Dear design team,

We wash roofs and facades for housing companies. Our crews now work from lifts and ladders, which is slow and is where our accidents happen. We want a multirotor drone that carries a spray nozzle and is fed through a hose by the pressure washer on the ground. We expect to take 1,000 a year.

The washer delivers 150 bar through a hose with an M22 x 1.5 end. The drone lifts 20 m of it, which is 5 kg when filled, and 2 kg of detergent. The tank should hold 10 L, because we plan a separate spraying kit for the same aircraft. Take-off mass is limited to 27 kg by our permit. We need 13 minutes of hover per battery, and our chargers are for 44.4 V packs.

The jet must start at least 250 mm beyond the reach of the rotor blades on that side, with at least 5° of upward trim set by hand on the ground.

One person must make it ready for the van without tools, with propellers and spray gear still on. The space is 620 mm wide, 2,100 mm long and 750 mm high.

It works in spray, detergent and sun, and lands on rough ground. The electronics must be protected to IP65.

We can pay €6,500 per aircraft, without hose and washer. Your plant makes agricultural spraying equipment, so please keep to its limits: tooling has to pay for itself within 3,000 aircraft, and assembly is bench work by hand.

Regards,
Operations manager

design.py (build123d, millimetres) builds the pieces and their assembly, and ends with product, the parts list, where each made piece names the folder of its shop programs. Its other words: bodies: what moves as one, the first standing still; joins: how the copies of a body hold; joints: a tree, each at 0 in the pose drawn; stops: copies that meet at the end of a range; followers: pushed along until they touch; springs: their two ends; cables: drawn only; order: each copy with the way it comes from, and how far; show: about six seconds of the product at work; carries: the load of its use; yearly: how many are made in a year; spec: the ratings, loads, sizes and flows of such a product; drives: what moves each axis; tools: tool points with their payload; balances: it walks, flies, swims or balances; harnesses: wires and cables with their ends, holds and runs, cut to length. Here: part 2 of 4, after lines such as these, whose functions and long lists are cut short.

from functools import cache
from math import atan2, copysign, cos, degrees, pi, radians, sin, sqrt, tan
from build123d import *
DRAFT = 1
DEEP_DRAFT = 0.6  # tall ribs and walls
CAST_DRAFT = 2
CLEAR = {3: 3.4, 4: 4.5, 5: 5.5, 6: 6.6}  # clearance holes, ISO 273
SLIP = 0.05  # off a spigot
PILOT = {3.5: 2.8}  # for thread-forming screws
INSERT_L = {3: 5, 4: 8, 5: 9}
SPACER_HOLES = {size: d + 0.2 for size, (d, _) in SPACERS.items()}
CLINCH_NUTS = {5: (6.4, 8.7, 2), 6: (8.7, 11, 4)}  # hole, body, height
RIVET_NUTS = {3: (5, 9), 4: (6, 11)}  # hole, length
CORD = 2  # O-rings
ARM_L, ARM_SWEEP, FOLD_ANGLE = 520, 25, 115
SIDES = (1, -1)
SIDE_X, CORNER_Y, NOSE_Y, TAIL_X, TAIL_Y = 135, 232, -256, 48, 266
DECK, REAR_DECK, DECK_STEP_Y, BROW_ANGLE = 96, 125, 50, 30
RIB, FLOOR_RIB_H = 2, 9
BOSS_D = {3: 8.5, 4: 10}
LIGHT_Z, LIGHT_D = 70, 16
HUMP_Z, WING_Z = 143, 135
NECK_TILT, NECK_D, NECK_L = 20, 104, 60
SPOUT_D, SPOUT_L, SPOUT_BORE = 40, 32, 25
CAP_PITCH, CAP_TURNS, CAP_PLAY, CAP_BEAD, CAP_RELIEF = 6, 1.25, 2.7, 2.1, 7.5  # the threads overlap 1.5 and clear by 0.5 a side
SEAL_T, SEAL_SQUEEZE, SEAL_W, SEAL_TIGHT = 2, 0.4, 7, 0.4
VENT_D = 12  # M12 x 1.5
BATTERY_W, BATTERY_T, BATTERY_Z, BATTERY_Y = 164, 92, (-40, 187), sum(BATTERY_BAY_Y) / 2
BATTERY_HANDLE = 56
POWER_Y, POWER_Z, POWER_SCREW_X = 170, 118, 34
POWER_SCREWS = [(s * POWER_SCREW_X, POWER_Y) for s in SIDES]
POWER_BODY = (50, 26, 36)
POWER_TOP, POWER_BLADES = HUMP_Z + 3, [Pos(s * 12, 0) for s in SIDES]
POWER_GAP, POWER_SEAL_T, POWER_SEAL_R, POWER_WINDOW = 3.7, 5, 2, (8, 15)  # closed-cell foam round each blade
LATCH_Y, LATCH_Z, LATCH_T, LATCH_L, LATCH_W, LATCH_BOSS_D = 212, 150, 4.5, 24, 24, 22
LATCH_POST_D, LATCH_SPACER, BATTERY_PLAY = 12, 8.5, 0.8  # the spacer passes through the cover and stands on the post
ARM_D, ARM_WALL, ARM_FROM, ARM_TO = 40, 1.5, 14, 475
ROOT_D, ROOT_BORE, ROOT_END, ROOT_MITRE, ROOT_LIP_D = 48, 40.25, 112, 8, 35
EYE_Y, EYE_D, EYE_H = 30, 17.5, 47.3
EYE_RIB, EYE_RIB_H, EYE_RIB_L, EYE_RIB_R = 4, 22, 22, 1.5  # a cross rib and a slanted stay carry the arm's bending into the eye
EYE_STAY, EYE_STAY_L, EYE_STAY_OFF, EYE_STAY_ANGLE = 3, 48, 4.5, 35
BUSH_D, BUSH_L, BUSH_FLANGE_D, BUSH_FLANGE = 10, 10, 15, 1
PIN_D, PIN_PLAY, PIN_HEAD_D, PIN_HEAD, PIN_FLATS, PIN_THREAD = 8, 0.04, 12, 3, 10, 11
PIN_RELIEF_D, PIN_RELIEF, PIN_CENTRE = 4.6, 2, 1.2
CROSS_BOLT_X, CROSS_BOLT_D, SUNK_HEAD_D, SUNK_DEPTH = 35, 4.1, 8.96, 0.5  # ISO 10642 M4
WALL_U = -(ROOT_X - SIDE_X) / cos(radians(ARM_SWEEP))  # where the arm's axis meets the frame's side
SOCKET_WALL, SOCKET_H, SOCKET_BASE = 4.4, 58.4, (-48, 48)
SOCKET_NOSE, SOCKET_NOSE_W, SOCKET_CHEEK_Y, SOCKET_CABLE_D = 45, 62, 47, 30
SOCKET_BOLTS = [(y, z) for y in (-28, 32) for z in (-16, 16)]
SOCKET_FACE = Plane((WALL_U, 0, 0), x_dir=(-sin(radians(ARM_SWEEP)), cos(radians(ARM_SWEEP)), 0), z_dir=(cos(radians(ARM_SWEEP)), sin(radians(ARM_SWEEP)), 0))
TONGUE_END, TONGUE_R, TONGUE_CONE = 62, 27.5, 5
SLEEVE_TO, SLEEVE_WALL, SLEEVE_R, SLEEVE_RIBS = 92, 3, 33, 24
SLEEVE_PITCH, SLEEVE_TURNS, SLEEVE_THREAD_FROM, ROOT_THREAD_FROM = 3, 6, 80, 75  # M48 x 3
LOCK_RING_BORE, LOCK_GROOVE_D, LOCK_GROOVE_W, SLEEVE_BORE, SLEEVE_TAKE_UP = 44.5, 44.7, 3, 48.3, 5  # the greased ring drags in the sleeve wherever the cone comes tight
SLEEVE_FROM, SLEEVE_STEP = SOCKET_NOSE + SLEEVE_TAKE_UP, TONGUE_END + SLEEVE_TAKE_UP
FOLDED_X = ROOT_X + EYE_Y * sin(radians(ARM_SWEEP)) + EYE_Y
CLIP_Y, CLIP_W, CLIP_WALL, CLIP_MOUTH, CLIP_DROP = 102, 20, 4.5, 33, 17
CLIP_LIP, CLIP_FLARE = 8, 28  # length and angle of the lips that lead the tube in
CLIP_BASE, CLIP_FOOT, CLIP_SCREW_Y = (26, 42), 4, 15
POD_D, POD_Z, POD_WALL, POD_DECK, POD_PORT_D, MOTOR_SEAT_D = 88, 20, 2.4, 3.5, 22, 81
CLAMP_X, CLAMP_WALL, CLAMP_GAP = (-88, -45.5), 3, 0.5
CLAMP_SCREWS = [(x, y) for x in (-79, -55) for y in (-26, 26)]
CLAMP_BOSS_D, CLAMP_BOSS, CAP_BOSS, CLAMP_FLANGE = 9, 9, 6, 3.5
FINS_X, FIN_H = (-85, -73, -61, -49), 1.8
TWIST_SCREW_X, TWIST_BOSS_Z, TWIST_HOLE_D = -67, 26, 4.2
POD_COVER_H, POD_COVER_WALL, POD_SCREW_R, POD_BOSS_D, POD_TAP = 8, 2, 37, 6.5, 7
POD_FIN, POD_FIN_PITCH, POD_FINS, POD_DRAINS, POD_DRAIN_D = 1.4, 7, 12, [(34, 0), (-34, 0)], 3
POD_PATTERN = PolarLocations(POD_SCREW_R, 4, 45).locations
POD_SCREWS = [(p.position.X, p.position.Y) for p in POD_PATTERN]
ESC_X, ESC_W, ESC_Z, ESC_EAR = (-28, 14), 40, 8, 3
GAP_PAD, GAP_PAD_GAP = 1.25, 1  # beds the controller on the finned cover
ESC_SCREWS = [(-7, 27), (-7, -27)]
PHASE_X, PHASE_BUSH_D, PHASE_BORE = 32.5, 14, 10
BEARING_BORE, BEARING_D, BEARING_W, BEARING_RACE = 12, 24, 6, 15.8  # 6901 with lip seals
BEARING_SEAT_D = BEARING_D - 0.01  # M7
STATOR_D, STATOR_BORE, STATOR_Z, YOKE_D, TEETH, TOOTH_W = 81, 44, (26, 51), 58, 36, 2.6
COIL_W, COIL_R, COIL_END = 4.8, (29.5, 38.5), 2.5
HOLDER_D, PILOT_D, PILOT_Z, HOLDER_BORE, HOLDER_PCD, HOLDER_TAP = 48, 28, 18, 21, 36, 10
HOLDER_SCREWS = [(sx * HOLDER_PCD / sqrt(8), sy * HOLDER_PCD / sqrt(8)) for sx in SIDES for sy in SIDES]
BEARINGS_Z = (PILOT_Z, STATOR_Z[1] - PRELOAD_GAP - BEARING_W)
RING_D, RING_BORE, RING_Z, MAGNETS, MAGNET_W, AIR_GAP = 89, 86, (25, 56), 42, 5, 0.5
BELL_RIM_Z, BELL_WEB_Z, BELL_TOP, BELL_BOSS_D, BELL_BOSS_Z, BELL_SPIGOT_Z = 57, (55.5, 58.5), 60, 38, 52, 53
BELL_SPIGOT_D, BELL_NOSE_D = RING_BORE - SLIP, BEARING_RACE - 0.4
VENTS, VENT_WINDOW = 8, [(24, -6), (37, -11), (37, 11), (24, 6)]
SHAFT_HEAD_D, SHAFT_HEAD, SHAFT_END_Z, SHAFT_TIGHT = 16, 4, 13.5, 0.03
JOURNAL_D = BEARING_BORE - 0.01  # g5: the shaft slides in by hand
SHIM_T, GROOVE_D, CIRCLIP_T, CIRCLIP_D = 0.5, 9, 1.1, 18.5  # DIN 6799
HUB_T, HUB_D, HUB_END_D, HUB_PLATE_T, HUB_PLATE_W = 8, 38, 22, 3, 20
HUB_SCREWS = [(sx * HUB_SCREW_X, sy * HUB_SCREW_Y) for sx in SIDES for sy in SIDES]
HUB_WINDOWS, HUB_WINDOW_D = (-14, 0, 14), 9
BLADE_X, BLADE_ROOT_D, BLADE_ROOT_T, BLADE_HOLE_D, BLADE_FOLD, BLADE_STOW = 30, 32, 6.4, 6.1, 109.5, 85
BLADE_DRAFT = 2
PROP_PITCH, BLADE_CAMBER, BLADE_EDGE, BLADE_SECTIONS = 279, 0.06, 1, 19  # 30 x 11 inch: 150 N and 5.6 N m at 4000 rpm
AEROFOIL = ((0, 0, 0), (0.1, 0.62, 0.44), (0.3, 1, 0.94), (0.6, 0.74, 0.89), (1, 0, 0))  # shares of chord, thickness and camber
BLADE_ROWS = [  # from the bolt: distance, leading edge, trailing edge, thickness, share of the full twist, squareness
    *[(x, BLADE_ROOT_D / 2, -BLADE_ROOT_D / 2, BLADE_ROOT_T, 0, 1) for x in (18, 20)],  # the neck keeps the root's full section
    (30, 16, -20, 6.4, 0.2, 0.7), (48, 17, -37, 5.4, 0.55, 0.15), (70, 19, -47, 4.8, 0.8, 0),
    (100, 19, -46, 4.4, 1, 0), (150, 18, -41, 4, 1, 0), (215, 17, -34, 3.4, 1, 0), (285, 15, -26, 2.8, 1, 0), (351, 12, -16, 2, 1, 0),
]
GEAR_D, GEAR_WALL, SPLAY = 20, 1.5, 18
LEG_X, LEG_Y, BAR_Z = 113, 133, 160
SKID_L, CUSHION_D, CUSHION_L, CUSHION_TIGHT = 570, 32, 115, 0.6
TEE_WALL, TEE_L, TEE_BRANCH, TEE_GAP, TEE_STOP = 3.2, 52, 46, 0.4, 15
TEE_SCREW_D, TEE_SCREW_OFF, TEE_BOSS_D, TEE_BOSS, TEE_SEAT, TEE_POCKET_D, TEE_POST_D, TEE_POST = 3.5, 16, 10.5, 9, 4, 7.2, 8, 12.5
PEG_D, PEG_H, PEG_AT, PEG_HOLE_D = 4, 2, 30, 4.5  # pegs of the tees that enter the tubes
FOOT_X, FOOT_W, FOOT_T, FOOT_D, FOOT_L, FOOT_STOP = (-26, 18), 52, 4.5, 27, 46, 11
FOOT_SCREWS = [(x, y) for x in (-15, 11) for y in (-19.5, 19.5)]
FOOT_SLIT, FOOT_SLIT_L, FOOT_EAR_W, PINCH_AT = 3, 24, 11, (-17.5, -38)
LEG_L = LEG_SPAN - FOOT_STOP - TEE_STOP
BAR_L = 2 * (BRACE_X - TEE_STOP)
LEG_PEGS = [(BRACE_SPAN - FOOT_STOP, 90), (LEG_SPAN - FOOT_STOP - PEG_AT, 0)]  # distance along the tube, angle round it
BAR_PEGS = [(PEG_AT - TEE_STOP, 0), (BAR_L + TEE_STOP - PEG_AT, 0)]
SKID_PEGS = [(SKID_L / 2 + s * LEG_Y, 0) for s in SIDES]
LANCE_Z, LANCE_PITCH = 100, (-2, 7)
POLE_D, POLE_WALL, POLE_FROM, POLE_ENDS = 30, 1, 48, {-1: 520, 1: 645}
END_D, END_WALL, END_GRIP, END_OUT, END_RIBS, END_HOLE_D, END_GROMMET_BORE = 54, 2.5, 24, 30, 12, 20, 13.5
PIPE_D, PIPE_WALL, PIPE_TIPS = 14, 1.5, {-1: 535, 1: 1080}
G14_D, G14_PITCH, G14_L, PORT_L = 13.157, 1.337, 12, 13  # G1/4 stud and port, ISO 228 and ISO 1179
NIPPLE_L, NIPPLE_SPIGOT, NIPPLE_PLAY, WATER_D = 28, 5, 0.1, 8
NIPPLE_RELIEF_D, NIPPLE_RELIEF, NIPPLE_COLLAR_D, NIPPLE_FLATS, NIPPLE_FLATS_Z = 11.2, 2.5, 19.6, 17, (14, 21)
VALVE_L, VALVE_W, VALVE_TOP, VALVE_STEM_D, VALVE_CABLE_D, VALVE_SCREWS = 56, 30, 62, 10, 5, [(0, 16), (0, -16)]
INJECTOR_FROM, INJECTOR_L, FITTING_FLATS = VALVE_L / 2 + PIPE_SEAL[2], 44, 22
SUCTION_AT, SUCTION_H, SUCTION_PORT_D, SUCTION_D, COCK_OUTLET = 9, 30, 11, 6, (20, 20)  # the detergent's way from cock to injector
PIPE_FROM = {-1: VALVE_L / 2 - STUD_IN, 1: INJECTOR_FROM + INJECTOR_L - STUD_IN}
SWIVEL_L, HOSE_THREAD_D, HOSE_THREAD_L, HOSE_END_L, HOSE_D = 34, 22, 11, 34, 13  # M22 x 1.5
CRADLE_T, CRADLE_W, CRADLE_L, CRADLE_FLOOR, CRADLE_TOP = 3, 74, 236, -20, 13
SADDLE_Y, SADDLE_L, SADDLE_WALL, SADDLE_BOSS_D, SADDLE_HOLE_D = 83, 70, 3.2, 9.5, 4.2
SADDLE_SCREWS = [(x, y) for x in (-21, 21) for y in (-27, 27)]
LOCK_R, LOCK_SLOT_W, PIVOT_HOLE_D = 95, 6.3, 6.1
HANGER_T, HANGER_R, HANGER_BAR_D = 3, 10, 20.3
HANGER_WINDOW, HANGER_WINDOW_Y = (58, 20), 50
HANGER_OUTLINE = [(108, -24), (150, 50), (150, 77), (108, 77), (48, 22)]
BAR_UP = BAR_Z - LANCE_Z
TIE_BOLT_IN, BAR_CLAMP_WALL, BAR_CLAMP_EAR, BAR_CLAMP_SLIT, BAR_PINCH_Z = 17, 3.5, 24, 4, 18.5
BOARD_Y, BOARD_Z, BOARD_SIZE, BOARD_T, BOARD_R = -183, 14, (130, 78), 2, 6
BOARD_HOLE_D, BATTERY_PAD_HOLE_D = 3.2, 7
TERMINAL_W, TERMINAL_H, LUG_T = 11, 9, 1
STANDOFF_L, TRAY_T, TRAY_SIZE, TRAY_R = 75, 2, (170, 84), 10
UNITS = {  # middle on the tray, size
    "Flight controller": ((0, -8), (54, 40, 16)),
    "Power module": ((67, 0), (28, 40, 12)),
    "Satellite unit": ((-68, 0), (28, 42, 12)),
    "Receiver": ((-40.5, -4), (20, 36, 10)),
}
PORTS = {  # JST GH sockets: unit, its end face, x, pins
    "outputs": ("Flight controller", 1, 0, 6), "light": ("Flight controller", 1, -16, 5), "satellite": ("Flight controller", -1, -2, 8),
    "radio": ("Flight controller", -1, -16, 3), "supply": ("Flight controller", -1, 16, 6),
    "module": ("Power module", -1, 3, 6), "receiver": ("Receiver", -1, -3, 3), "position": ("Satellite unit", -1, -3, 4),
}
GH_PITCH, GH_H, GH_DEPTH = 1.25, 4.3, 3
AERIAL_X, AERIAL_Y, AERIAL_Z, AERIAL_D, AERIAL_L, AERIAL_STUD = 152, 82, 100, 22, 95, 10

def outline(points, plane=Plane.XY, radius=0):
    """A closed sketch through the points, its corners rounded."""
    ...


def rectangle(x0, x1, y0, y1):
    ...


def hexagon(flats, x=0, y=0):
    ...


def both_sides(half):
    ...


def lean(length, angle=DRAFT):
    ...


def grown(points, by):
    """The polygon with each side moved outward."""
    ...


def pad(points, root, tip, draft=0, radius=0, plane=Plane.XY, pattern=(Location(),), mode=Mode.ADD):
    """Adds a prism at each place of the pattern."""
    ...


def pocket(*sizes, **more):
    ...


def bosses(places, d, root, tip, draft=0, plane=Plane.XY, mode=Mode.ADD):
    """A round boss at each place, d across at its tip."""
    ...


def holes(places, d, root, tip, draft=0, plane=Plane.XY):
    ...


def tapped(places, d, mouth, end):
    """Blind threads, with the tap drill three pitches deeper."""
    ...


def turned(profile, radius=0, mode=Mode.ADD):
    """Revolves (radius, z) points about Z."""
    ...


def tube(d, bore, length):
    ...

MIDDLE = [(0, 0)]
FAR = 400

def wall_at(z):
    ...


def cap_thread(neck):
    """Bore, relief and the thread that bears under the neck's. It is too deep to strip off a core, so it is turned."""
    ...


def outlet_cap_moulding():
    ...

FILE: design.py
def make_outlet_cap():
    with BuildPart() as part:
        add(outlet_cap_moulding())
        cap_thread(SPOUT_D)
    return part.part


def seal_size(neck):
    return neck + 2 * CAP_PLAY + SEAL_TIGHT, neck - 2 * SEAL_W


def make_filler_seal():
    return tube(*seal_size(NECK_D), SEAL_T)


def make_outlet_seal():
    return tube(*seal_size(SPOUT_D), SEAL_T)


# Arm folds

def tongue_r(x):
    return TONGUE_R + lean(TONGUE_END - x, TONGUE_CONE)


def cheek_z(y):
    """Half the socket's height, which grows toward its open side for draft."""
    return SOCKET_H / 2 + lean(y - EYE_Y, DEEP_DRAFT)


def between_cheeks(wall):
    pad([(y, s * (cheek_z(y) - wall)) for y, s in ((-80, -1), (80, -1), (80, 1), (-80, 1))], -FAR, FAR, plane=Plane.YZ, mode=Mode.INTERSECT)


SOCKET_HEEL, SOCKET_TOE = (tuple(SOCKET_FACE.from_local_coords((y, 0)))[:2] for y in SOCKET_BASE)
SOCKET_PLAN = [SOCKET_HEEL, (SOCKET_NOSE - 1, -SOCKET_NOSE_W / 2), (SOCKET_NOSE, 0), (SOCKET_NOSE - 1, SOCKET_NOSE_W / 2), (0, SOCKET_CHEEK_Y), SOCKET_TOE]


def socket_room(wall=SOCKET_WALL):
    """The room between the cheeks in which the root swings."""
    heel, nose, *_ = grown(SOCKET_PLAN, -wall)
    toe = tuple(SOCKET_FACE.from_local_coords((80, 0, wall)))[:2]
    with BuildPart() as room:
        pad([heel, nose, (nose[0] + 0.5, 0), (100, 0), (100, toe[1]), toe], -SOCKET_H, SOCKET_H)
        between_cheeks(wall)
    return room.part


def arm_socket_moulding():
    with BuildPart() as part:
        pad(SOCKET_PLAN, -SOCKET_H, SOCKET_H, radius=2)
        between_cheeks(0)
        start = SOCKET_NOSE - 2
        revolve(outline([(start, 0), (start, tongue_r(start)), (TONGUE_END - 1, tongue_r(TONGUE_END - 1)), (TONGUE_END, TONGUE_R - 0.5), (TONGUE_END, 0)], Plane.XZ), Axis.X, 180)
        add(socket_room(), mode=Mode.SUBTRACT)
        holes(MIDDLE, ROOT_D, SOCKET_NOSE - 8, TONGUE_END, plane=Plane.YZ)
        holes(MIDDLE, SOCKET_CABLE_D, WALL_U - 14, WALL_U + 14, DRAFT, Plane.YZ)
    return part.part


def make_arm_socket():
    with BuildPart() as part:
        add(arm_socket_moulding())
        holes(SOCKET_BOLTS, CLEAR[5], 0, SOCKET_WALL, plane=SOCKET_FACE)
        holes([(0, EYE_Y)], PIN_D, -SOCKET_H, SOCKET_H)
    return part.part


def root_eye():
    with BuildPart() as eye:
        bosses(MIDDLE, EYE_D, 0, EYE_H / 2, DEEP_DRAFT)
        pad(rectangle(-EYE_RIB / 2, EYE_RIB / 2, -EYE_RIB_L, 0), 0, EYE_RIB_H, DRAFT)
        pad(rectangle(0, EYE_STAY_L, EYE_STAY_OFF, EYE_STAY_OFF + EYE_STAY), 0, EYE_RIB_H, DEEP_DRAFT, pattern=[Rot(0, 0, -EYE_STAY_ANGLE)])
        fillet(eye.edges().filter_by_position(Axis.Z, 1, EYE_RIB_H - 1).sort_by_distance((0, 0, 0))[:4], EYE_RIB_R)
        mirror(about=Plane.XY)
    return Pos(0, EYE_Y) * eye.part


def root_fitting_moulding():
    r, eye = ROOT_D / 2, [(0, EYE_Y)]
    with BuildPart() as part:
        bosses(MIDDLE, ROOT_D, -ROOT_MITRE - 1, ROOT_END, plane=Plane.YZ)
        chamfer(part.edges().sort_by(Axis.X)[-1], 1)
        split(bisect_by=Plane((0, 0, 0), z_dir=(r, ROOT_MITRE, 0)))
        collars = [p for x in (SLEEVE_FROM + 2, TONGUE_END - 2) for p in ((x - 0.6, -r - 0.5), (x, -tongue_r(x)), (x + 2, -tongue_r(x + 2)), (x + 2.6, -r - 0.5))]
        revolve(outline([(SLEEVE_FROM + 1, 1 - r), *collars[1:-1], (TONGUE_END + 1, 1 - r)], Plane.XZ.rotated((2, 0, 0))), Axis.X, 176)  # half collars that complete the socket's tongue
        add(root_eye())
        pad([(0, r - 2), (22, r - 2), (4, EYE_Y + 4)], -1, 1)
        holes(MIDDLE, ARM_D - 2, ROOT_END, ARM_FROM, DEEP_DRAFT, Plane.YZ)
        holes(MIDDLE, ROOT_BORE, ROOT_END, ROOT_END - 0.5, 45, Plane.YZ)
        holes(MIDDLE, ARM_D + 1, -ROOT_MITRE - 3, ARM_FROM - 3, DRAFT, Plane.YZ)
        holes(MIDDLE, ROOT_LIP_D, 0, ARM_FROM, plane=Plane.YZ)
        for s in SIDES:
            holes(eye, BUSH_D - 0.9, s * EYE_H / 2, 0, DEEP_DRAFT)
    return part.part


def make_root_fitting():
    r = ROOT_D / 2
    with BuildPart() as part:
        add(root_fitting_moulding())
        holes(MIDDLE, ROOT_BORE, ROOT_END, ARM_FROM, plane=Plane.YZ)
        revolve(outline(rectangle(ROOT_THREAD_FROM - LOCK_GROOVE_W, ROOT_THREAD_FROM, LOCK_GROOVE_D / 2, r + 1)), Axis.X, mode=Mode.SUBTRACT)
        holes([(0, EYE_Y)], BUSH_D, -EYE_H, EYE_H)
        holes([(CROSS_BOLT_X, 0)], CROSS_BOLT_D, -r, r, plane=Plane.XZ)
        holes([(CROSS_BOLT_X, 0)], 4, r + 0.5, r - SUNK_DEPTH - (SUNK_HEAD_D - 4) / 2, 45, Plane.XZ)
    return part.part


def sleeve_bore():
    """Radius and place, from the sleeve's mouth along the cone to the start of the thread."""
    return [(tongue_r(SLEEVE_FROM) + 0.5, SLEEVE_FROM), (tongue_r(SLEEVE_FROM + 1), SLEEVE_FROM + 1), (tongue_r(SLEEVE_STEP), SLEEVE_STEP),
            (SLEEVE_BORE / 2 + 0.6, SLEEVE_STEP), (SLEEVE_BORE / 2, SLEEVE_STEP + 1.5), (SLEEVE_BORE / 2, SLEEVE_THREAD_FROM)]


def lock_sleeve_moulding(stock=0):
    """The sleeve as it leaves the mould, with stock and draft in its bore."""
    bore = [(r - stock * (z - SLEEVE_FROM + 10) / 20, z) for r, z in sleeve_bore()]
    r, mouth, core = ROOT_D / 2, tongue_r(SLEEVE_FROM), (ROOT_D - SLEEVE_PITCH) / 2
    with BuildPart() as part:
        turned([(mouth + 0.5, SLEEVE_FROM), (mouth + SLEEVE_WALL, SLEEVE_FROM), (TONGUE_R + SLEEVE_WALL, SLEEVE_STEP + 2), (r + 3.8, SLEEVE_STEP + 5),
                (r + 3.4, SLEEVE_TO - 1), (r + 2.4, SLEEVE_TO), (core - 0.4, SLEEVE_TO), (core - 0.2, SLEEVE_THREAD_FROM), *reversed(bore)])
        rib = [(mouth + 1.5, SLEEVE_FROM), (SLEEVE_R, SLEEVE_FROM), (SLEEVE_R - 1, SLEEVE_TO - 12), (r + 3, SLEEVE_TO - 3), (r + 3, SLEEVE_STEP + 2), (mouth + 1.5, SLEEVE_STEP + 1)]
        with BuildPart():
            pad(rectangle(r, SLEEVE_R + 1, -1, 1), SLEEVE_FROM, SLEEVE_TO, DEEP_DRAFT, pattern=PolarLocations(0, SLEEVE_RIBS))
            turned(rib, mode=Mode.INTERSECT)
    return part.part


def make_lock_sleeve():
    with BuildPart() as part:
        add(lock_sleeve_moulding())
        holes(MIDDLE, ROOT_D, SLEEVE_THREAD_FROM, SLEEVE_TO)
    return part.part


PIN_SEAT = SOCKET_H / 2 + 0.03
PIN_SHANK = SOCKET_H + 1  # through both cheeks and into the washer


def make_hinge_pin():
    r, end = (PIN_D - PIN_PLAY) / 2, -PIN_SHANK - PIN_THREAD
    with BuildPart() as part:
        turned([(0, PIN_HEAD), (PIN_HEAD_D / 2, PIN_HEAD), (PIN_HEAD_D / 2, 0), (r, 0), (r, 0.5 - PIN_SHANK), (r - 0.5, -PIN_SHANK), (PIN_RELIEF_D / 2, -PIN_SHANK),
                (PIN_RELIEF_D / 2, -PIN_SHANK - PIN_RELIEF), (3, -PIN_SHANK - PIN_RELIEF), (3, end + 0.7), (2.3, end), (lean(PIN_CENTRE, 30), end), (0, end + PIN_CENTRE)])
        for s in SIDES:
            pocket(rectangle(-PIN_HEAD_D, PIN_HEAD_D, s * PIN_FLATS / 2, s * PIN_HEAD_D), 0, PIN_HEAD)
    return part.part


def make_arm_tube():
    with BuildPart() as part:
        bosses(MIDDLE, ARM_D, ARM_FROM, ARM_TO, plane=Plane.YZ)
        holes(MIDDLE, ARM_D - 2 * ARM_WALL, ARM_FROM, ARM_TO, plane=Plane.YZ)
        holes([(CROSS_BOLT_X, 0)], CROSS_BOLT_D, -ARM_D, ARM_D, plane=Plane.XZ)
        holes([(ARM_L + TWIST_SCREW_X, 0)], TWIST_HOLE_D, 0, ARM_D)
    return part.part


def make_arm_clip():
    """Drawn round the folded tube's axis, which is Z; the frame's side lies toward -X and Y is up. A strut backs each jaw."""
    r, wall, half = ARM_D / 2 - 0.2, SIDE_X - FOLDED_X, CLIP_W / 2
    high, low = -CLIP_DROP + CLIP_BASE[0] / 2, -CLIP_DROP - CLIP_BASE[0] / 2
    throat, flare = Vector(sqrt(r ** 2 - (CLIP_MOUTH / 2) ** 2) + 1, CLIP_MOUTH / 2), Vector(1, 0).rotate(Axis.Z, CLIP_FLARE)
    with BuildPart() as part:
        pad([(wall + 2, high - 3.5), (-9, r - 1.5), (-9, r + 1.7), (wall + 2, high)], 0, half, DRAFT)
        pad([(wall + 2, low), (-4, -r - 3), (-4, -r + 0.5), (wall + 2, low + 3.5)], 0, half, DRAFT)
        pad([(wall + 2, low + 1), (-4, -r - 1), (-10, r), (wall + 2, high - 1)], 0, 1.5)
        bosses(MIDDLE, 2 * (r + CLIP_WALL), 0, half, DRAFT)
        lip = [throat + flare * along + Vector(0, 0, 1).cross(flare) * out for along, out in rectangle(0, CLIP_LIP, -1, CLIP_WALL - 0.5)]
        for s in SIDES:
            pad([(p.X, s * p.Y) for p in lip], 0, half, DRAFT)
        holes(MIDDLE, 2 * r, half, 0, DRAFT)
        mouth = [(0, CLIP_MOUTH / 2), *[tuple(throat + flare * along)[:2] for along in (0, r)]]
        pocket([*mouth, *[(x, -y) for x, y in reversed(mouth)]], half, 0, DRAFT)
        pad(rectangle(wall - 1, wall + CLIP_FOOT, low - 1, high + 1), 0, CLIP_BASE[1] / 2, DEEP_DRAFT)
        split(bisect_by=Plane.YZ.offset(wall))
        holes([(-CLIP_DROP, CLIP_SCREW_Y)], CLEAR[4], wall, wall + 6, plane=Plane.YZ)
        mirror(about=Plane.XY)
    return part.part


# Drives

def half_clamp(end, boss):
    """One half of the tube clamp, above z = 0, with its fins and four screw bosses."""
    r, width = ARM_D / 2 + CLAMP_WALL, CLAMP_SCREWS[1][1]
    fins = [p for x in FINS_X for p in ((x - 1.3, r), (x - 0.9, r + FIN_H), (x + 0.9, r + FIN_H), (x + 1.3, r))]
    revolve(outline([(CLAMP_X[0] - 2, 0), (CLAMP_X[0] - 2, r), *fins, (end + 2, r), (end + 2, 0)]), Axis.X, 180)
    pad(rectangle(CLAMP_X[0] - 2, end + 2, -width - 2, width + 2), 0, CLAMP_FLANGE, CAST_DRAFT)
    pad(rectangle(CLAMP_X[0] + 1, end - 1, -ARM_D, ARM_D), CLAMP_GAP, 29, CAST_DRAFT, mode=Mode.INTERSECT)
    bosses(CLAMP_SCREWS, CLAMP_BOSS_D, CLAMP_GAP, boss, CAST_DRAFT)


POD_RIM_R = POD_D / 2 - lean(POD_Z + CLAMP_GAP, 1.5)
POD_CEILING = POD_Z - POD_DECK


def tube_seat():
    with BuildPart() as seat:
        bosses(MIDDLE, ARM_D, CLAMP_X[0] - 3, 0, plane=Plane.YZ)
        split(bisect_by=Plane((ARM_TO - ARM_L + 0.1, 0, ARM_D / 2), z_dir=(-1, 0, -lean(1, CAST_DRAFT))))
    return seat.part


def motor_mount_casting(stock=0):
    """The mount as it leaves the die, with stock on its deck."""
    r = POD_RIM_R
    with BuildPart() as part:
        half_clamp(-30, CLAMP_BOSS)
        bosses([(TWIST_SCREW_X, 0)], CLAMP_BOSS_D - 1, CLAMP_BOSS, TWIST_BOSS_Z, CAST_DRAFT)
        add(tube_seat(), mode=Mode.SUBTRACT)
        turned([(0, -POD_Z), (r, -POD_Z), (POD_D / 2, CLAMP_GAP), (r, POD_Z - 1.5), (r - 1.5, POD_Z), (0, POD_Z)])
        holes(MIDDLE, MOTOR_SEAT_D + 1, TWIST_BOSS_Z, POD_Z, 5)
        if stock:
            bosses(MIDDLE, MOTOR_SEAT_D - 1, POD_Z, POD_Z + stock, 30)
        mouth = r - POD_WALL
        turned([(0, -POD_Z), (mouth, -POD_Z), (mouth - 1, POD_CEILING - 1), (mouth - 2, POD_CEILING), (0, POD_CEILING)], mode=Mode.SUBTRACT)
        pad(rectangle(-POD_BOSS_D / 2, 5, -POD_BOSS_D / 2, POD_BOSS_D / 2), POD_CEILING, -POD_Z, 1.5, 3, pattern=POD_PATTERN)
        bosses(ESC_SCREWS, BOSS_D[3], POD_CEILING, ESC_Z, 3)
        pad(rectangle(ESC_X[0], ESC_X[0] + 3, -16, 16), POD_CEILING, ESC_Z, 3, 1)  # backs the controller against its gap pad
    return part.part


def make_motor_mount():
    with BuildPart() as part:
        add(motor_mount_casting())
        holes(MIDDLE, PILOT_D, POD_CEILING, POD_Z)
        holes(HOLDER_SCREWS, CLEAR[4], POD_CEILING, POD_Z)
        holes([(PHASE_X, 0)], PHASE_BUSH_D, POD_CEILING - 2, POD_Z)
        holes(CLAMP_SCREWS, 4, CLAMP_GAP, CLAMP_BOSS)
        holes([(TWIST_SCREW_X, 0)], 4, CLAMP_BOSS, TWIST_BOSS_Z)
        holes(MIDDLE, POD_PORT_D, CLAMP_X[1], -35, plane=Plane.YZ)
        tapped(POD_SCREWS, 3, -POD_Z, POD_TAP - POD_Z)
        tapped(ESC_SCREWS, 3, ESC_Z, ESC_Z + POD_TAP)
    return part.part


def make_clamp_cap():
    with BuildPart() as part:
        half_clamp(CLAMP_X[1], CAP_BOSS)
        holes(MIDDLE, ARM_D, CLAMP_X[0] - 1, 0, plane=Plane.YZ)
        holes(CLAMP_SCREWS, CLEAR[4], CLAMP_GAP, CAP_BOSS, 3)
    return part.part


POD_NOTCH = rectangle(21.5, POD_D, 21.5, POD_D)  # no fins at the screws


def make_pod_cover():
    """The speed controller's heat sink. Its fins run along the arm; the pod drains between them."""
    t, r, gap = POD_COVER_WALL, POD_RIM_R, (POD_FIN_PITCH - POD_FIN) / 2
    with BuildPart() as part:
        bosses(MIDDLE, 2 * (r - lean(POD_COVER_H, 8)), 0, POD_COVER_H, 8)
        fillet(part.edges().sort_by(Axis.Z)[-1], 5)
        pocket(both_sides([(gap - lean(POD_COVER_H, 4), t), (gap, POD_COVER_H + t)]), -r, r, radius=0.8, plane=Plane.YZ, pattern=GridLocations(0, POD_FIN_PITCH, 1, POD_FINS + 1))
        pocket(POD_NOTCH, POD_COVER_H, t, 4, 3, pattern=PolarLocations(0, 4))
        holes(POD_SCREWS, CLEAR[3], 0, t, 7)
        holes(POD_DRAINS, POD_DRAIN_D, 0, t, 7)
    return part.part


def make_stator_carrier():
    seat, top, pilot = BEARING_SEAT_D / 2, STATOR_Z[1], (PILOT_D - SLIP) / 2
    stator = (STATOR_BORE - SLIP) / 2
    with BuildPart() as part:
        turned([(seat + 0.3, PILOT_Z), (pilot - 0.3, PILOT_Z), (pilot, PILOT_Z + 0.3), (pilot, POD_Z), (HOLDER_D / 2, POD_Z), (HOLDER_D / 2, STATOR_Z[0]), (stator, STATOR_Z[0]),
                (stator, top - 0.5), (stator - 0.5, top), (seat + 0.3, top), (seat, top - 0.3), (seat, BEARINGS_Z[1]), (HOLDER_BORE / 2, BEARINGS_Z[1]),
                (HOLDER_BORE / 2, PILOT_Z + BEARING_W), (seat, PILOT_Z + BEARING_W), (seat, PILOT_Z + 0.3)])
        tapped(HOLDER_SCREWS, 4, POD_Z, POD_Z + HOLDER_TAP)
    return part.part


def bell_casting(stock=0):
    """The bell as it leaves the die, with stock on the faces that are turned."""
    spigot, boss, (under, over) = BELL_SPIGOT_D / 2, BELL_BOSS_D / 2, BELL_WEB_Z
    nose, taper = BELL_NOSE_D / 2, stock / 5
    with BuildPart() as part:
        turned([(0, STATOR_Z[1] - stock), (nose, STATOR_Z[1] - stock), (nose + taper, BELL_BOSS_Z - stock), (boss - 1, BELL_BOSS_Z - stock),
                (boss - 1, BELL_BOSS_Z + 0.1), (boss, under), (spigot - 2.4, under),
                (spigot - 2, BELL_SPIGOT_Z), (spigot + stock, BELL_SPIGOT_Z), (spigot + stock + taper, RING_Z[1] - stock), (RING_D / 2 + stock, RING_Z[1] - stock), (RING_D / 2 + stock, BELL_RIM_Z),
                (RING_D / 2 - 0.5, BELL_RIM_Z), (RING_D / 2 - 4, over), (boss + 2, over), (boss, BELL_TOP - 0.1), (boss, BELL_TOP + stock), (0, BELL_TOP + stock)])
        pocket(VENT_WINDOW, over, under, 4, 3, pattern=PolarLocations(0, VENTS))
        holes(MIDDLE, BEARING_BORE - 2.5, BELL_TOP + stock, STATOR_Z[1] - stock, 3)
    return part.part


def make_bell():
    with BuildPart() as part:
        add(bell_casting())
        holes(MIDDLE, BEARING_BORE, STATOR_Z[1], BELL_TOP)
        holes(HUB_SCREWS, 4, BELL_BOSS_Z, BELL_TOP)
    return part.part


GROOVE_Z = (PILOT_Z - SHIM_T - CIRCLIP_T - 0.05, PILOT_Z - SHIM_T)


def make_motor_shaft():
    r, tight, head, top = JOURNAL_D / 2, (BEARING_BORE + SHAFT_TIGHT) / 2, (SHAFT_HEAD_D - SLIP) / 2, BELL_TOP + SHAFT_HEAD
    with BuildPart() as part:
        turned([(0, SHAFT_END_Z), (r - 0.5, SHAFT_END_Z), (r, SHAFT_END_Z + 0.5), (r, GROOVE_Z[0]), (GROOVE_D / 2, GROOVE_Z[0]), (GROOVE_D / 2, GROOVE_Z[1]), (r, GROOVE_Z[1]),
                (r, STATOR_Z[1]), (tight, STATOR_Z[1] + 0.5), (tight, BELL_TOP), (head, BELL_TOP), (head, top), (0, top)])
    return part.part


BLADE_BOLTS = [(s * BLADE_X, 0) for s in SIDES]


def make_hub():
    big, small = HUB_D / 2, HUB_END_D / 2
    nx = (big - small) / BLADE_X
    ny = sqrt(1 - nx ** 2)
    with BuildPart() as part:
        with BuildSketch():
            Circle(big)
            with Locations(BLADE_BOLTS):
                Circle(small)
            Polygon(*both_sides([(big * nx, -big * ny), (BLADE_X + small * nx, -small * ny), (BLADE_X + small * nx, small * ny), (big * nx, big * ny)]), align=None)
        extrude(amount=HUB_T)
        holes(MIDDLE, SHAFT_HEAD_D, 0, HUB_T)
        holes(HUB_SCREWS, CLEAR[4], 0, HUB_T)
        holes(BLADE_BOLTS, 6, 0, HUB_T)
    return part.part

def make_hub_plate():
    with BuildPart() as part:
        with BuildSketch():
            SlotCenterToCenter(2 * BLADE_X, HUB_PLATE_W)
        extrude(amount=HUB_PLATE_T)
        holes([(x, 0) for x in HUB_WINDOWS], HUB_WINDOW_D, 0, HUB_PLATE_T)
        holes(BLADE_BOLTS, BLADE_HOLE_D, 0, HUB_PLATE_T)
    return part.part


def blade_rows():
    """The row at the root's end, then the blade's rows at even steps along it."""
    yield BLADE_ROWS[0]
    first, last = BLADE_ROWS[1][0], BLADE_ROWS[-1][0]
    for k in range(BLADE_SECTIONS):
        x = first + (last - first) * k / (BLADE_SECTIONS - 1)
        a, b = next((a, b) for a, b in zip(BLADE_ROWS, BLADE_ROWS[1:]) if x <= b[0])
        yield tuple(p + (q - p) * (x - a[0]) / (b[0] - a[0]) for p, q in zip(a, b))


def blade_slope(row):
    return row[4] * PROP_PITCH / (2 * pi * (BLADE_X + row[0]))


def mean_line(row):
    """The middle of a section, from leading to trailing edge."""
    _, lead, trail, _, twist, _ = row
    stations = [(lead + (trail - lead) * at, bow) for at, _, bow in AEROFOIL]
    return [(y, y * blade_slope(row) + bow * twist * BLADE_CAMBER * (lead - trail)) for y, bow in stations]


def aerofoil(row):
    """The blade's section: a cambered back and a hollow face, with a drafted land at both edges that grows into the root's flank."""
    x, _, _, thick, _, square = row
    land, middle = BLADE_EDGE + (thick - BLADE_EDGE) * square, mean_line(row)
    halves = [(land + (thick - land) * full) / 2 for _, full, _ in AEROFOIL]
    along, inset = [at for at, _, _ in AEROFOIL], lean(land / 2, BLADE_DRAFT)
    back, face = ([(y + inset * (2 * at - 1), z + s * half) for (y, z), half, at in zip(middle, halves, along)] for s in SIDES)
    with BuildSketch(Plane.YZ.offset(x)) as sketch:
        with BuildLine():
            for side in (back, face):
                add(Edge.make_spline([Vector(p) for p in side], parameters=along))
            for end in (0, -1):
                Polyline(back[end], middle[end], face[end])
        make_face()
    return sketch.sketch


@cache
def make_blade_ccw():
    with BuildPart() as part:
        loft([aerofoil(row) for row in blade_rows()])
        with BuildPart():
            with BuildSketch():
                Circle(BLADE_ROOT_D / 2)
                Rectangle(BLADE_ROOT_D, BLADE_ROOT_D, align=(Align.MIN, Align.CENTER))
            extrude(amount=BLADE_ROOT_T / 2, taper=BLADE_DRAFT)
            split(bisect_by=Plane.YZ.offset(BLADE_ROWS[0][0]), keep=Keep.BOTTOM)
            holes(MIDDLE, SPACER_HOLES[6], 0, BLADE_ROOT_T)
            mirror(about=Plane.XY)
    return part.part


def make_blade_cw():
    with BuildPart() as part:
        add(make_blade_ccw())
        mirror(about=Plane.XZ, mode=Mode.REPLACE)
    return part.part


# Landing gear

FOOT_FACE = Plane.XY.rotated((0, SPLAY, 0))  # the frame's underside, seen from a leg that points down Z


def leg_foot_moulding():
    with BuildPart() as part:
        bosses(MIDDLE, FOOT_D, 10, -FOOT_L, DRAFT)
        pad(rectangle(PINCH_AT[0] - 5, 0, -FOOT_EAR_W / 2, FOOT_EAR_W / 2), 10, -FOOT_L, DEEP_DRAFT, 1.5)
        split(bisect_by=FOOT_FACE.offset(-1), keep=Keep.BOTTOM)
        flange = rectangle(*FOOT_X, -FOOT_W / 2, FOOT_W / 2)
        under = [(x + lean(FOOT_T, SPLAY), y) for x, y in grown(flange, -0.2)]
        loft([outline(flange, FOOT_FACE, 5), outline(under, FOOT_FACE.offset(-FOOT_T), 4.8)], ruled=True)
        holes(MIDDLE, GEAR_D - 1, -FOOT_L, -FOOT_STOP, DEEP_DRAFT)
        holes(MIDDLE, GEAR_D, 10, 3.5 - FOOT_STOP, DRAFT)
        pocket(rectangle(-FOOT_W, 0, -FOOT_SLIT / 2, FOOT_SLIT / 2), -FOOT_L, FOOT_SLIT_L - FOOT_L, DEEP_DRAFT)
        pocket(rectangle(PINCH_AT[0] - 1.5, -FOOT_D / 2, -1.8, 1.8), 10, FOOT_SLIT_L - FOOT_L + 3.5, DEEP_DRAFT, 1)
    return part.part


def make_leg_foot():
    with BuildPart() as part:
        add(leg_foot_moulding())
        holes(MIDDLE, GEAR_D, -FOOT_L, -FOOT_STOP)
        holes(FOOT_SCREWS, CLEAR[4], 0, -FOOT_T, plane=FOOT_FACE)
        holes([PINCH_AT], CLEAR[4], -FOOT_EAR_W, FOOT_EAR_W, plane=Plane.XZ)
    return part.part


def tee_screws(angle):
    """The two screws of a tee, in the crotches between the tube along X and the branch."""
    return [(TEE_SCREW_OFF / tan(radians(a)), TEE_SCREW_OFF) for a in (angle / 2, 90 + angle / 2)]


def tee_half(angle):
    """Each half takes the head of one screw and the thread of the other."""
    branch, d = Plane.YZ.rotated((0, 0, angle)), GEAR_D + 2 * TEE_WALL
    with BuildPart() as part:
        for plane, start, end in ((Plane.YZ, -TEE_L / 2, TEE_L / 2), (branch, 0, TEE_BRANCH)):
            with BuildPart():
                bosses(MIDDLE, d if start else d - 0.4, start - 1, end + 1, plane=plane)
                pad(rectangle(start, end, -d, d), TEE_GAP, d / 2 + 1, DRAFT, plane=Plane((0, 0, 0), x_dir=plane.z_dir, z_dir=(0, 0, 1)), mode=Mode.INTERSECT)
        screws = tee_screws(angle)
        pad([(screws[0][0], 0), *screws, (screws[1][0], 0)], TEE_GAP, TEE_GAP + 3)
        bosses(screws[:1], TEE_BOSS_D, TEE_GAP, TEE_BOSS, DRAFT)
        bosses(screws[1:], TEE_POST_D, TEE_GAP, TEE_POST, DRAFT)
        holes(MIDDLE, GEAR_D, -TEE_L, TEE_L, plane=Plane.YZ)
        holes(MIDDLE, GEAR_D, TEE_STOP, TEE_BRANCH + 1, plane=branch)
        holes(MIDDLE, GEAR_D - 2 * GEAR_WALL, 0, TEE_STOP, plane=branch)
        bosses([(0, 0), tuple(branch.z_dir * PEG_AT)[:2]], PEG_D, GEAR_D / 2 + 1, GEAR_D / 2 - PEG_H, 3)
        holes(screws[:1], TEE_SCREW_D + 0.3, 0, TEE_SEAT)
        holes(screws[:1], TEE_POCKET_D, TEE_BOSS + 3, TEE_SEAT, DRAFT)
        holes(screws[1:], PILOT[TEE_SCREW_D] - lean(TEE_POST, DEEP_DRAFT), 0, TEE_POST, DEEP_DRAFT)
    return part.part


def make_skid_tee():
    return tee_half(90)


def make_brace_tee_a():
    return tee_half(90 - SPLAY)


def make_brace_tee_b():
    return tee_half(90 + SPLAY)


def gear_tube(length, pegs):
    with BuildPart() as part:
        add(tube(GEAR_D, GEAR_D - 2 * GEAR_WALL, length))
        for z, angle in pegs:
            holes([(0, z)], PEG_HOLE_D, -GEAR_D, GEAR_D, plane=Plane.YZ.rotated((0, 0, angle)))
    return part.part


def make_leg():
    return gear_tube(LEG_L, LEG_PEGS)


def make_skid():
    return gear_tube(SKID_L, SKID_PEGS)


def make_cross_bar():
    return gear_tube(BAR_L, BAR_PEGS)


def make_skid_cushion():
    return tube(CUSHION_D, GEAR_D - CUSHION_TIGHT, CUSHION_L)


# Lance

HANGER_BARS = [(s * LEG_Y, BAR_UP) for s in SIDES]
TIE_BOLTS = [(s * (LEG_Y - TIE_BOLT_IN), BAR_UP) for s in SIDES]


def make_hanger_plate():
    with BuildPart() as part:
        with BuildSketch() as plate:
            Polygon(*both_sides(HANGER_OUTLINE), align=None)
            fillet(plate.vertices(), HANGER_R)
            SlotArc(CenterArc((0, 0), LOCK_R, 180 + LANCE_PITCH[0], LANCE_PITCH[1] - LANCE_PITCH[0], mode=Mode.PRIVATE), LOCK_SLOT_W, mode=Mode.SUBTRACT)
            with Locations([(s * HANGER_WINDOW_Y, 0) for s in SIDES]):
                SlotOverall(*HANGER_WINDOW, mode=Mode.SUBTRACT)
        extrude(amount=HANGER_T)
        holes(HANGER_BARS, HANGER_BAR_D, 0, HANGER_T)
        holes(TIE_BOLTS, CLEAR[5], 0, HANGER_T)
        holes(MIDDLE, PIVOT_HOLE_D, 0, HANGER_T)
    return part.part


def bar_clamp_section():
    ear = BAR_CLAMP_SLIT / 2 + BAR_CLAMP_WALL
    with BuildSketch() as sketch:
        Circle(GEAR_D / 2 + BAR_CLAMP_WALL)
        Polygon(*rectangle(-ear, ear, 0, BAR_CLAMP_EAR), align=None)
        SlotCenterPoint((TIE_BOLT_IN / 2, 0), (TIE_BOLT_IN, 0), CLEAR[5] + 5)
        Circle(GEAR_D / 2, mode=Mode.SUBTRACT)
        with Locations((TIE_BOLT_IN, 0)):
            Circle(CLEAR[5] / 2, mode=Mode.SUBTRACT)
    return sketch.sketch


def make_bar_clamp():
    with BuildPart() as part:
        extrude(bar_clamp_section(), CRADLE_W / 2, both=True)
        pocket(rectangle(-BAR_CLAMP_SLIT / 2, BAR_CLAMP_SLIT / 2, 0, BAR_CLAMP_EAR), -CRADLE_W, CRADLE_W)
        holes([(BAR_PINCH_Z, 0)], CLEAR[4], -GEAR_D, GEAR_D, plane=Plane.YZ)
    return part.part


CRADLE_SCREWS = [(x, s * SADDLE_Y + y) for s in SIDES for x, y in SADDLE_SCREWS]
CRADLE_NUTS = [(0, 0), (-LOCK_R, 0)]


def make_cradle():
    t, x, floor = CRADLE_T, CRADLE_W / 2, CRADLE_FLOOR
    with BuildPart() as part:
        with BuildSketch(Plane.XZ) as profile:
            Polygon(*both_sides([(x, floor - t), (x, CRADLE_TOP), (x - t, CRADLE_TOP), (x - t, floor)]), align=None)
            fillet(profile.vertices().group_by(Axis.Y)[1], t)
            fillet(profile.vertices().group_by(Axis.Y)[0], 2 * t)
        extrude(amount=CRADLE_L / 2, both=True)
        holes(CRADLE_SCREWS + VALVE_SCREWS, CLEAR[4], floor - t, floor)
        holes(CRADLE_NUTS, CLINCH_NUTS[6][0], -x, x, plane=Plane.YZ)
    return part.part


def make_pole_saddle():
    """One half of a pole's clamp; four bolts go through both halves and the cradle."""
    x, top = SADDLE_SCREWS[-1][0], -CRADLE_FLOOR
    with BuildPart() as part:
        bosses(MIDDLE, POLE_D + 2 * SADDLE_WALL, -SADDLE_L, SADDLE_L, plane=Plane.XZ)
        pad(rectangle(-x - 2, x + 2, -SADDLE_L, SADDLE_L), 0, 3.4)
        pad(rectangle(-POLE_D, POLE_D, -SADDLE_L / 2, SADDLE_L / 2), TEE_GAP, top, DRAFT, mode=Mode.INTERSECT)
        bosses(SADDLE_SCREWS, SADDLE_BOSS_D, TEE_GAP, top, DRAFT)
        for _, y in SADDLE_SCREWS[:2]:
            pad(rectangle(-x, x, y - RIB / 2, y + RIB / 2), TEE_GAP, top, DRAFT)
        holes(MIDDLE, POLE_D, -SADDLE_L, SADDLE_L, plane=Plane.XZ)
        holes(SADDLE_SCREWS, SADDLE_HOLE_D, TEE_GAP, top, DEEP_DRAFT)
    return part.part


def make_inlet_pole():
    return tube(POLE_D, POLE_D - 2 * POLE_WALL, POLE_ENDS[-1] - POLE_FROM)


def make_lance_pole():
    return tube(POLE_D, POLE_D - 2 * POLE_WALL, POLE_ENDS[1] - POLE_FROM)


def pole_end_body(wall=0):
    with BuildPart() as body:
        bosses(MIDDLE, END_D - 6 - 2 * wall, -END_GRIP, END_OUT - wall, 2)
        fillet(body.edges().sort_by(Axis.Z)[-1], 8 - wall)
    return body.part


def make_pole_end():
    """The orange end: a ribbed cup over the pole's end, z = 0, with a well for the pipe's fitting."""
    t = END_WALL
    with BuildPart() as part:
        add(pole_end_body())
        for place in PolarLocations(END_D / 2, END_RIBS):
            pad(rectangle(-4, -1.4, -1.1, 1.1), -END_GRIP, END_OUT - 9, 1.5, 0.8, Plane(place))
        add(pole_end_body(t), mode=Mode.SUBTRACT)
        bosses(MIDDLE, POLE_D + 2 * t, t, -END_GRIP, DEEP_DRAFT)
        bosses(MIDDLE, POLE_D + 2 * t + 0.6, END_OUT - 1, t - 1, DEEP_DRAFT)
        holes(MIDDLE, POLE_D + 0.05, -END_GRIP, 0, DEEP_DRAFT)
        holes(MIDDLE, POLE_D + 0.6, END_OUT, t, DEEP_DRAFT)
        holes(MIDDLE, END_HOLE_D, 0, t)
    return part.part


def pipe_length(side):
    return PIPE_TIPS[side] - PIPE_FROM[side] - 2 * NIPPLE_L


def make_inlet_pipe():
    return tube(PIPE_D, PIPE_D - 2 * PIPE_WALL, pipe_length(-1))


def make_lance_pipe():
    return tube(PIPE_D, PIPE_D - 2 * PIPE_WALL, pipe_length(1))


def make_nipple():
    r, bore, spigot, relief = G14_D / 2, WATER_D / 2, (PIPE_D - 2 * PIPE_WALL - NIPPLE_PLAY) / 2, NIPPLE_RELIEF_D / 2
    collar, neck = NIPPLE_COLLAR_D / 2, NIPPLE_FLATS_Z[1]
    with BuildPart() as part:
        turned([(bore, 0), (r - 1, 0), (r, 1), (r, G14_L - NIPPLE_RELIEF), (relief, G14_L - NIPPLE_RELIEF), (relief, G14_L), (collar, G14_L), (collar, neck), (PIPE_D / 2, neck),
                (PIPE_D / 2, NIPPLE_L), (spigot, NIPPLE_L), (spigot, NIPPLE_L + NIPPLE_SPIGOT), (bore, NIPPLE_L + NIPPLE_SPIGOT)])
        for s in SIDES:
            pocket(rectangle(s * NIPPLE_FLATS / 2, s * PIPE_D, -PIPE_D, PIPE_D), *NIPPLE_FLATS_Z)
    return part.part


# Bought parts

CAP_HEADS = {3: (5.5, 2.5), 4: (7, 3), 5: (8.5, 4), 6: (10, 5)}  # ISO 4762: head, key
PAN_HEADS = {3.5: (6.6, 2.9)}
LOCK_NUTS = {3: (5.5, 2.4, 4), 4: (7, 3.2, 5), 5: (8, 4.7, 6.2), 6: (10, 5.2, 7)}  # ISO 10511: flats, hexagon, height
FLANGE_NUT_D, FLANGE_NUT_T = 14.2, 1.1  # DIN 6926 M6


def shank(d, length):
    return [(d / 2, 0.12 * d - length), (0.38 * d, -length), (0, -length)]


@cache
def make_screw(d, length):
    head, key = CAP_HEADS[d]
    with BuildPart() as part:
        turned([(0, d), (head / 2 - 0.09 * d, d), (head / 2, 0.9 * d), (head / 2, 0), (d / 2, 0), *shank(d, length)])
        pocket(hexagon(key), d, 0.45 * d)
    return part.part


def make_sunk_screw(d, length):
    with BuildPart() as part:
        turned([(0, 0), (SUNK_HEAD_D / 2, 0), (d / 2, (d - SUNK_HEAD_D) / 2), *shank(d, length)])
        pocket(hexagon(2.5), 0, -1.8)
    return part.part


def make_tapping_screw(d, length):
    head, height = PAN_HEADS[d]
    with BuildPart() as part:
        turned([(0, height), (head / 3, height), (head / 2, 0.58 * height), (head / 2, 0), (d / 2, 0), (d / 2, 0.8 * d - length), (0.1 * d, -length), (0, -length)])
        pocket(hexagon(0.7 * d), height, 1)
    return part.part


@cache
def make_lock_nut(d, flange=0):
    flats, body, height = LOCK_NUTS[d]
    with BuildPart() as part:
        pad(hexagon(flats), 0, body + flange)
        bosses(MIDDLE, 0.8 * flats, body + flange, height + flange, 15)
        if flange:
            bosses(MIDDLE, FLANGE_NUT_D, 0, flange)
        holes(MIDDLE, d, 0, height + flange)
    return part.part


@cache
def make_thin_nut(d, flats):
    with BuildPart() as part:
        pad(hexagon(flats), 0, d / 2)
        holes(MIDDLE, d, 0, d)
    return part.part


def make_insert(d):
    with BuildPart() as part:
        turned(rectangle(d / 2, (d + 1) / 2, -INSERT_L[d], 0))
    return part.part


def make_clinch_nut(d):
    hole, body, height = CLINCH_NUTS[d]
    with BuildPart() as part:
        turned([(d / 2, -0.9), (hole / 2, -0.9), (hole / 2, 0), (body / 2, 0), (body / 2, height), (d / 2, height)])
    return part.part


def make_rivet_nut(d):
    """As set: flush outside, its bulge behind the frame's wall."""
    (hole, length), grip = RIVET_NUTS[d], wall_at(0)
    with BuildPart() as part:
        turned([(d / 2, 0), (hole / 2, 0), (hole / 2, -grip), (hole / 2 + 1.2, -grip - 0.8), (hole / 2, -grip - 1.6), (hole / 2, -length), (d / 2, -length)])
    return part.part


def make_standoff():
    with BuildPart() as part:
        pad(hexagon(5.5), 0, STANDOFF_L)
        bosses(MIDDLE, 3, 0, -7)
        holes(MIDDLE, 3, STANDOFF_L, STANDOFF_L - 9)
    return part.part


def make_power_terminal():
    with BuildPart() as part:
        pad(hexagon(TERMINAL_W), 0, TERMINAL_H)
        bosses(MIDDLE, BATTERY_PAD_HOLE_D - 0.2, 0, -BOARD_T - 1)
        holes(MIDDLE, 5, TERMINAL_H, -BOARD_T - 1)
    return part.part


def make_hinge_bush():
    with BuildPart() as part:
        bosses(MIDDLE, BUSH_FLANGE_D, 0, BUSH_FLANGE)
        bosses(MIDDLE, BUSH_D + 0.04, 0, BUSH_FLANGE - BUSH_L)
        holes(MIDDLE, PIN_D + 0.02, -BUSH_L, BUSH_L)
    return part.part


def make_o_ring(bore):
    with BuildPart() as part:
        Torus((bore + CORD) / 2, CORD / 2)
    return part.part


def make_grommet(d, bore, wall):
    with BuildPart() as part:
        bosses(MIDDLE, d + 2, 0, 1)
        bosses(MIDDLE, d + 0.3, 0, -wall)
        holes(MIDDLE, bore, -wall, 1)
    return part.part


def make_circlip():
    with BuildPart() as part:
        add(tube(CIRCLIP_D, GROOVE_D, CIRCLIP_T))
        pocket([(0, -GROOVE_D / 2), (2, -3.9), (10, -5), (10, 5), (2, 3.9), (0, GROOVE_D / 2)], 0, CIRCLIP_T)
    return part.part


def make_stator():
    with BuildPart() as part:
        tooth = [(YOKE_D / 2 - 1, TOOTH_W / 2), (COIL_R[1], TOOTH_W / 2), (COIL_R[1] + 0.8, 2.7), (STATOR_D / 2 - 0.1, 2.7)]
        bosses(MIDDLE, YOKE_D, *STATOR_Z)
        holes(MIDDLE, STATOR_BORE, *STATOR_Z)
        pad([*tooth, *[(x, -y) for x, y in reversed(tooth)]], *STATOR_Z, pattern=PolarLocations(0, TEETH))
    return part.part


WINDING_Z = (STATOR_Z[0] - COIL_END, STATOR_Z[1] + COIL_END)


def make_winding():
    with BuildPart() as coil:
        pad(rectangle(-COIL_W / 2, COIL_W / 2, WINDING_Z[0] + 0.3, WINDING_Z[1]), *COIL_R, radius=2, plane=Plane.YZ)
        pocket(rectangle(-TOOTH_W / 2, TOOTH_W / 2, *STATOR_Z), *COIL_R, plane=Plane.YZ)
    with BuildPart() as part:
        turned(rectangle(COIL_R[0] + 1, COIL_R[1] - 1, WINDING_Z[0], WINDING_Z[0] + 1))
        with PolarLocations(0, TEETH):
            add(coil.part)
    return part.part


def make_magnet_ring():
    with BuildPart() as part:
        turned(rectangle(RING_BORE / 2, RING_D / 2, *RING_Z))
        pad(rectangle(STATOR_D / 2 + AIR_GAP, RING_BORE / 2 + 0.5, -MAGNET_W / 2, MAGNET_W / 2), *STATOR_Z, pattern=PolarLocations(0, MAGNETS))
    return part.part


def make_speed_controller():
    (x, y), _ = ESC_SCREWS
    with BuildPart() as part:
        pad(rectangle(*ESC_X, -ESC_W / 2, ESC_W / 2), GAP_PAD_GAP - POD_Z, ESC_Z, radius=4)
        pad(rectangle(x - 5, x + 5, -y - 5, y + 5), ESC_Z - ESC_EAR, ESC_Z, radius=4)
        holes(ESC_SCREWS, CLEAR[3], 0, ESC_Z)
    return part.part


def make_gap_pad():
    with BuildPart() as part:
        pad(rectangle(*ESC_X, -ESC_W / 2, ESC_W / 2), 0, GAP_PAD, radius=4)
    return part.part


def make_battery():
    (low, top), w, t = BATTERY_Z, BATTERY_W / 2, BATTERY_T / 2
    plug = POWER_Y - BATTERY_Y
    with BuildPart() as part:
        pad(rectangle(-w, w, -t, t), low, top, radius=8)
        chamfer(part.edges().group_by(Axis.Z)[-1] + part.edges().group_by(Axis.Z)[0], 4)
        for side, rib, plane, places in ((w, 4.6, Plane.XZ, [Pos(0, s * 26) for s in SIDES]), (t, 3.6, Plane.YZ, [Pos(s * 56, 0) for s in SIDES])):
            pad(both_sides([(side, -12), (side + rib, 4), (side + rib, REAR_DECK - 4)]), -4, 4, plane=plane, pattern=places)
        pad(rectangle(-36, 36, 0, plug + 17), POWER_TOP + POWER_GAP, top - 8, radius=5)
        for reach, height in ((LATCH_Y - BATTERY_Y - 15, LATCH_Z - BATTERY_PLAY), (plug + 17, top - 8)):  # the lug under the latch, and its web to the plug
            pad(rectangle(-14, 14, plug + 14, reach), HUMP_Z + BATTERY_PLAY, height, radius=1)
        pad(rectangle(-1, 1, plug - 6, plug + 6), POWER_TOP + POWER_GAP, POWER_TOP - 14, pattern=POWER_BLADES)
        arch = both_sides([(w - 6, top - 30), (w - 8, top + 14), (w - 40, top + BATTERY_HANDLE)])
        with BuildPart():
            pad(arch, -11, 11, radius=22, plane=Plane.XZ)
            pocket(grown(arch, -11), -11, 11, radius=11, plane=Plane.XZ)
    return part.part


def make_power_socket():
    w, t, h = POWER_BODY
    with BuildPart() as part:
        pad(rectangle(-w / 2, w / 2, -t / 2, t / 2), POWER_TOP - h, POWER_TOP, radius=2)
        pad(rectangle(-POWER_SCREW_X - 6, POWER_SCREW_X + 6, -7, 7), POWER_Z, POWER_Z + 3, radius=5)
        pocket(rectangle(-1, 1, -6, 6), POWER_TOP, POWER_TOP - 15, pattern=POWER_BLADES)
        pocket(rectangle(-1, 1, -6, 6), POWER_TOP, POWER_TOP - 3, 30, pattern=POWER_BLADES)
        pocket(rectangle(-1, 1, -t, 0), POWER_TOP - 13, POWER_TOP - 15, pattern=POWER_BLADES)  # each slot drains
        holes([(x, 0) for x, _ in POWER_SCREWS], CLEAR[3], POWER_Z, POWER_TOP)
    return part.part


def make_unit(name):
    w, d, h = UNITS[name][1]
    with BuildPart() as part:
        pad(rectangle(-w / 2, w / 2, -d / 2, d / 2), 0, h, radius=2.5)
        chamfer(part.edges().group_by(Axis.Z)[-1], 1)
        for unit, face, x, pins in PORTS.values():
            if unit == name:
                half = GH_PITCH * (pins + 1.2) / 2
                pocket(rectangle(x - half, x + half, face * d / 2, face * (d / 2 - GH_DEPTH)), (h - GH_H) / 2, (h + GH_H) / 2)
    return part.part


def make_aerial():
    r = AERIAL_D / 2
    with BuildPart() as part:
        turned([(0, -10), (AERIAL_STUD / 2, -10), (AERIAL_STUD / 2, 0), (r, 0), (r, 18), (r - 1, AERIAL_L), (0, AERIAL_L)])
        fillet(part.edges().sort_by(Axis.Z)[-1], 5)
    return part.part


def make_status_light():
    with BuildPart() as part:
        turned([(0, -12), (LIGHT_D / 2 - SLIP, -12), (LIGHT_D / 2 - SLIP, 0), (15, 0), (14, 4), (8, 7), (0, 7)])
    return part.part


def make_fitting(flats, d, length, bore):
    """A gland, vent or cock on an M12 x 1.5 stub."""
    with BuildPart() as part:
        bosses(MIDDLE, d, 5.5, length)
        chamfer(part.edges().sort_by(Axis.Z)[-1], 2)
        bosses(MIDDLE, VENT_D, -8, 5.5)
        pad(hexagon(flats), 0, 3.5)
        holes(MIDDLE, bore, -8, length)
    return part.part


def make_drain_cock():
    """Its outlet swivels, and takes the suction hose in a push-in collet."""
    reach, z = COCK_OUTLET
    with BuildPart() as part:
        add(make_fitting(17, 15, z + 7, 6))
        bosses(MIDDLE, 8, z + 3, z + 7)
        bosses([(0, 11)], 8, 4, 12, plane=Plane.YZ)
        pad(rectangle(12, 15, -12, 12), 7, 15, radius=1)
        bosses([(0, z)], SUCTION_PORT_D, 4, reach, plane=Plane.XZ)
        holes([(0, z)], SUCTION_D - 2, 0, reach, plane=Plane.XZ)
    return part.part


def make_strainer():
    with BuildPart() as part:
        bosses(MIDDLE, 17, 6, 30)
        holes(MIDDLE, 15, 6, 29)
        pocket(rectangle(6, 10, -0.4, 0.4), 9, 27, pattern=PolarLocations(0, 12))
        add(make_thin_nut(VENT_D, 18))
    return part.part


def make_valve_body():
    with BuildPart() as part:
        pad(rectangle(-VALVE_W / 2, VALVE_W / 2, -VALVE_L / 2, VALVE_L / 2), CRADLE_FLOOR, VALVE_W / 2, radius=3)
        bosses(MIDDLE, VALVE_STEM_D, VALVE_W / 2, VALVE_TOP + 7)
        for s in SIDES:
            holes(MIDDLE, G14_D, s * VALVE_L / 2, s * (VALVE_L / 2 - PORT_L), plane=Plane.XZ)
        holes(MIDDLE, WATER_D - 2, -VALVE_L, VALVE_L, plane=Plane.XZ)
        holes(VALVE_SCREWS, 4, CRADLE_FLOOR, CRADLE_FLOOR + 10)
    return part.part


def make_valve_coil():
    with BuildPart() as part:
        pad(rectangle(-VALVE_W / 2, VALVE_W / 2, -VALVE_W / 2, VALVE_W / 2), VALVE_W / 2, VALVE_TOP, radius=9)
        fillet(part.edges().group_by(Axis.Z)[-1], 3)
        pad(hexagon(14), VALVE_TOP, VALVE_TOP + 7)
        holes(MIDDLE, VALVE_STEM_D, VALVE_W / 2, VALVE_TOP + 7)
    return part.part


def make_injector():
    """Behind the valve; it draws from the tank when a wide soap nozzle is plugged in."""
    with BuildPart() as part:
        pad(hexagon(FITTING_FLATS), 0, INJECTOR_L)
        bosses(MIDDLE, G14_D, 0, -G14_L)
        bosses([(0, SUCTION_AT)], SUCTION_PORT_D, 0, SUCTION_H, plane=Plane.XZ)
        holes(MIDDLE, G14_D, INJECTOR_L, INJECTOR_L - PORT_L)
        holes(MIDDLE, WATER_D - 2, -G14_L, INJECTOR_L)
        holes([(0, SUCTION_AT)], SUCTION_D - 2, 0, SUCTION_H, plane=Plane.XZ)
    return part.part


def make_swivel():
    with BuildPart() as part:
        pad(hexagon(FITTING_FLATS), 0, SWIVEL_L)
        bosses(MIDDLE, HOSE_THREAD_D, SWIVEL_L, SWIVEL_L + HOSE_THREAD_L)
        holes(MIDDLE, G14_D, 0, PORT_L)
        holes(MIDDLE, WATER_D, 0, SWIVEL_L + HOSE_THREAD_L)
    return part.part


def make_hose_end():
    with BuildPart() as part:
        turned([(HOSE_THREAD_D / 2, -9), (14, -9), (14, 4), (8.5, 7), (8.5, HOSE_END_L - 3), (7.5, HOSE_END_L), (WATER_D / 2, HOSE_END_L), (WATER_D / 2, 0), (HOSE_THREAD_D / 2, 0)])
    return part.part
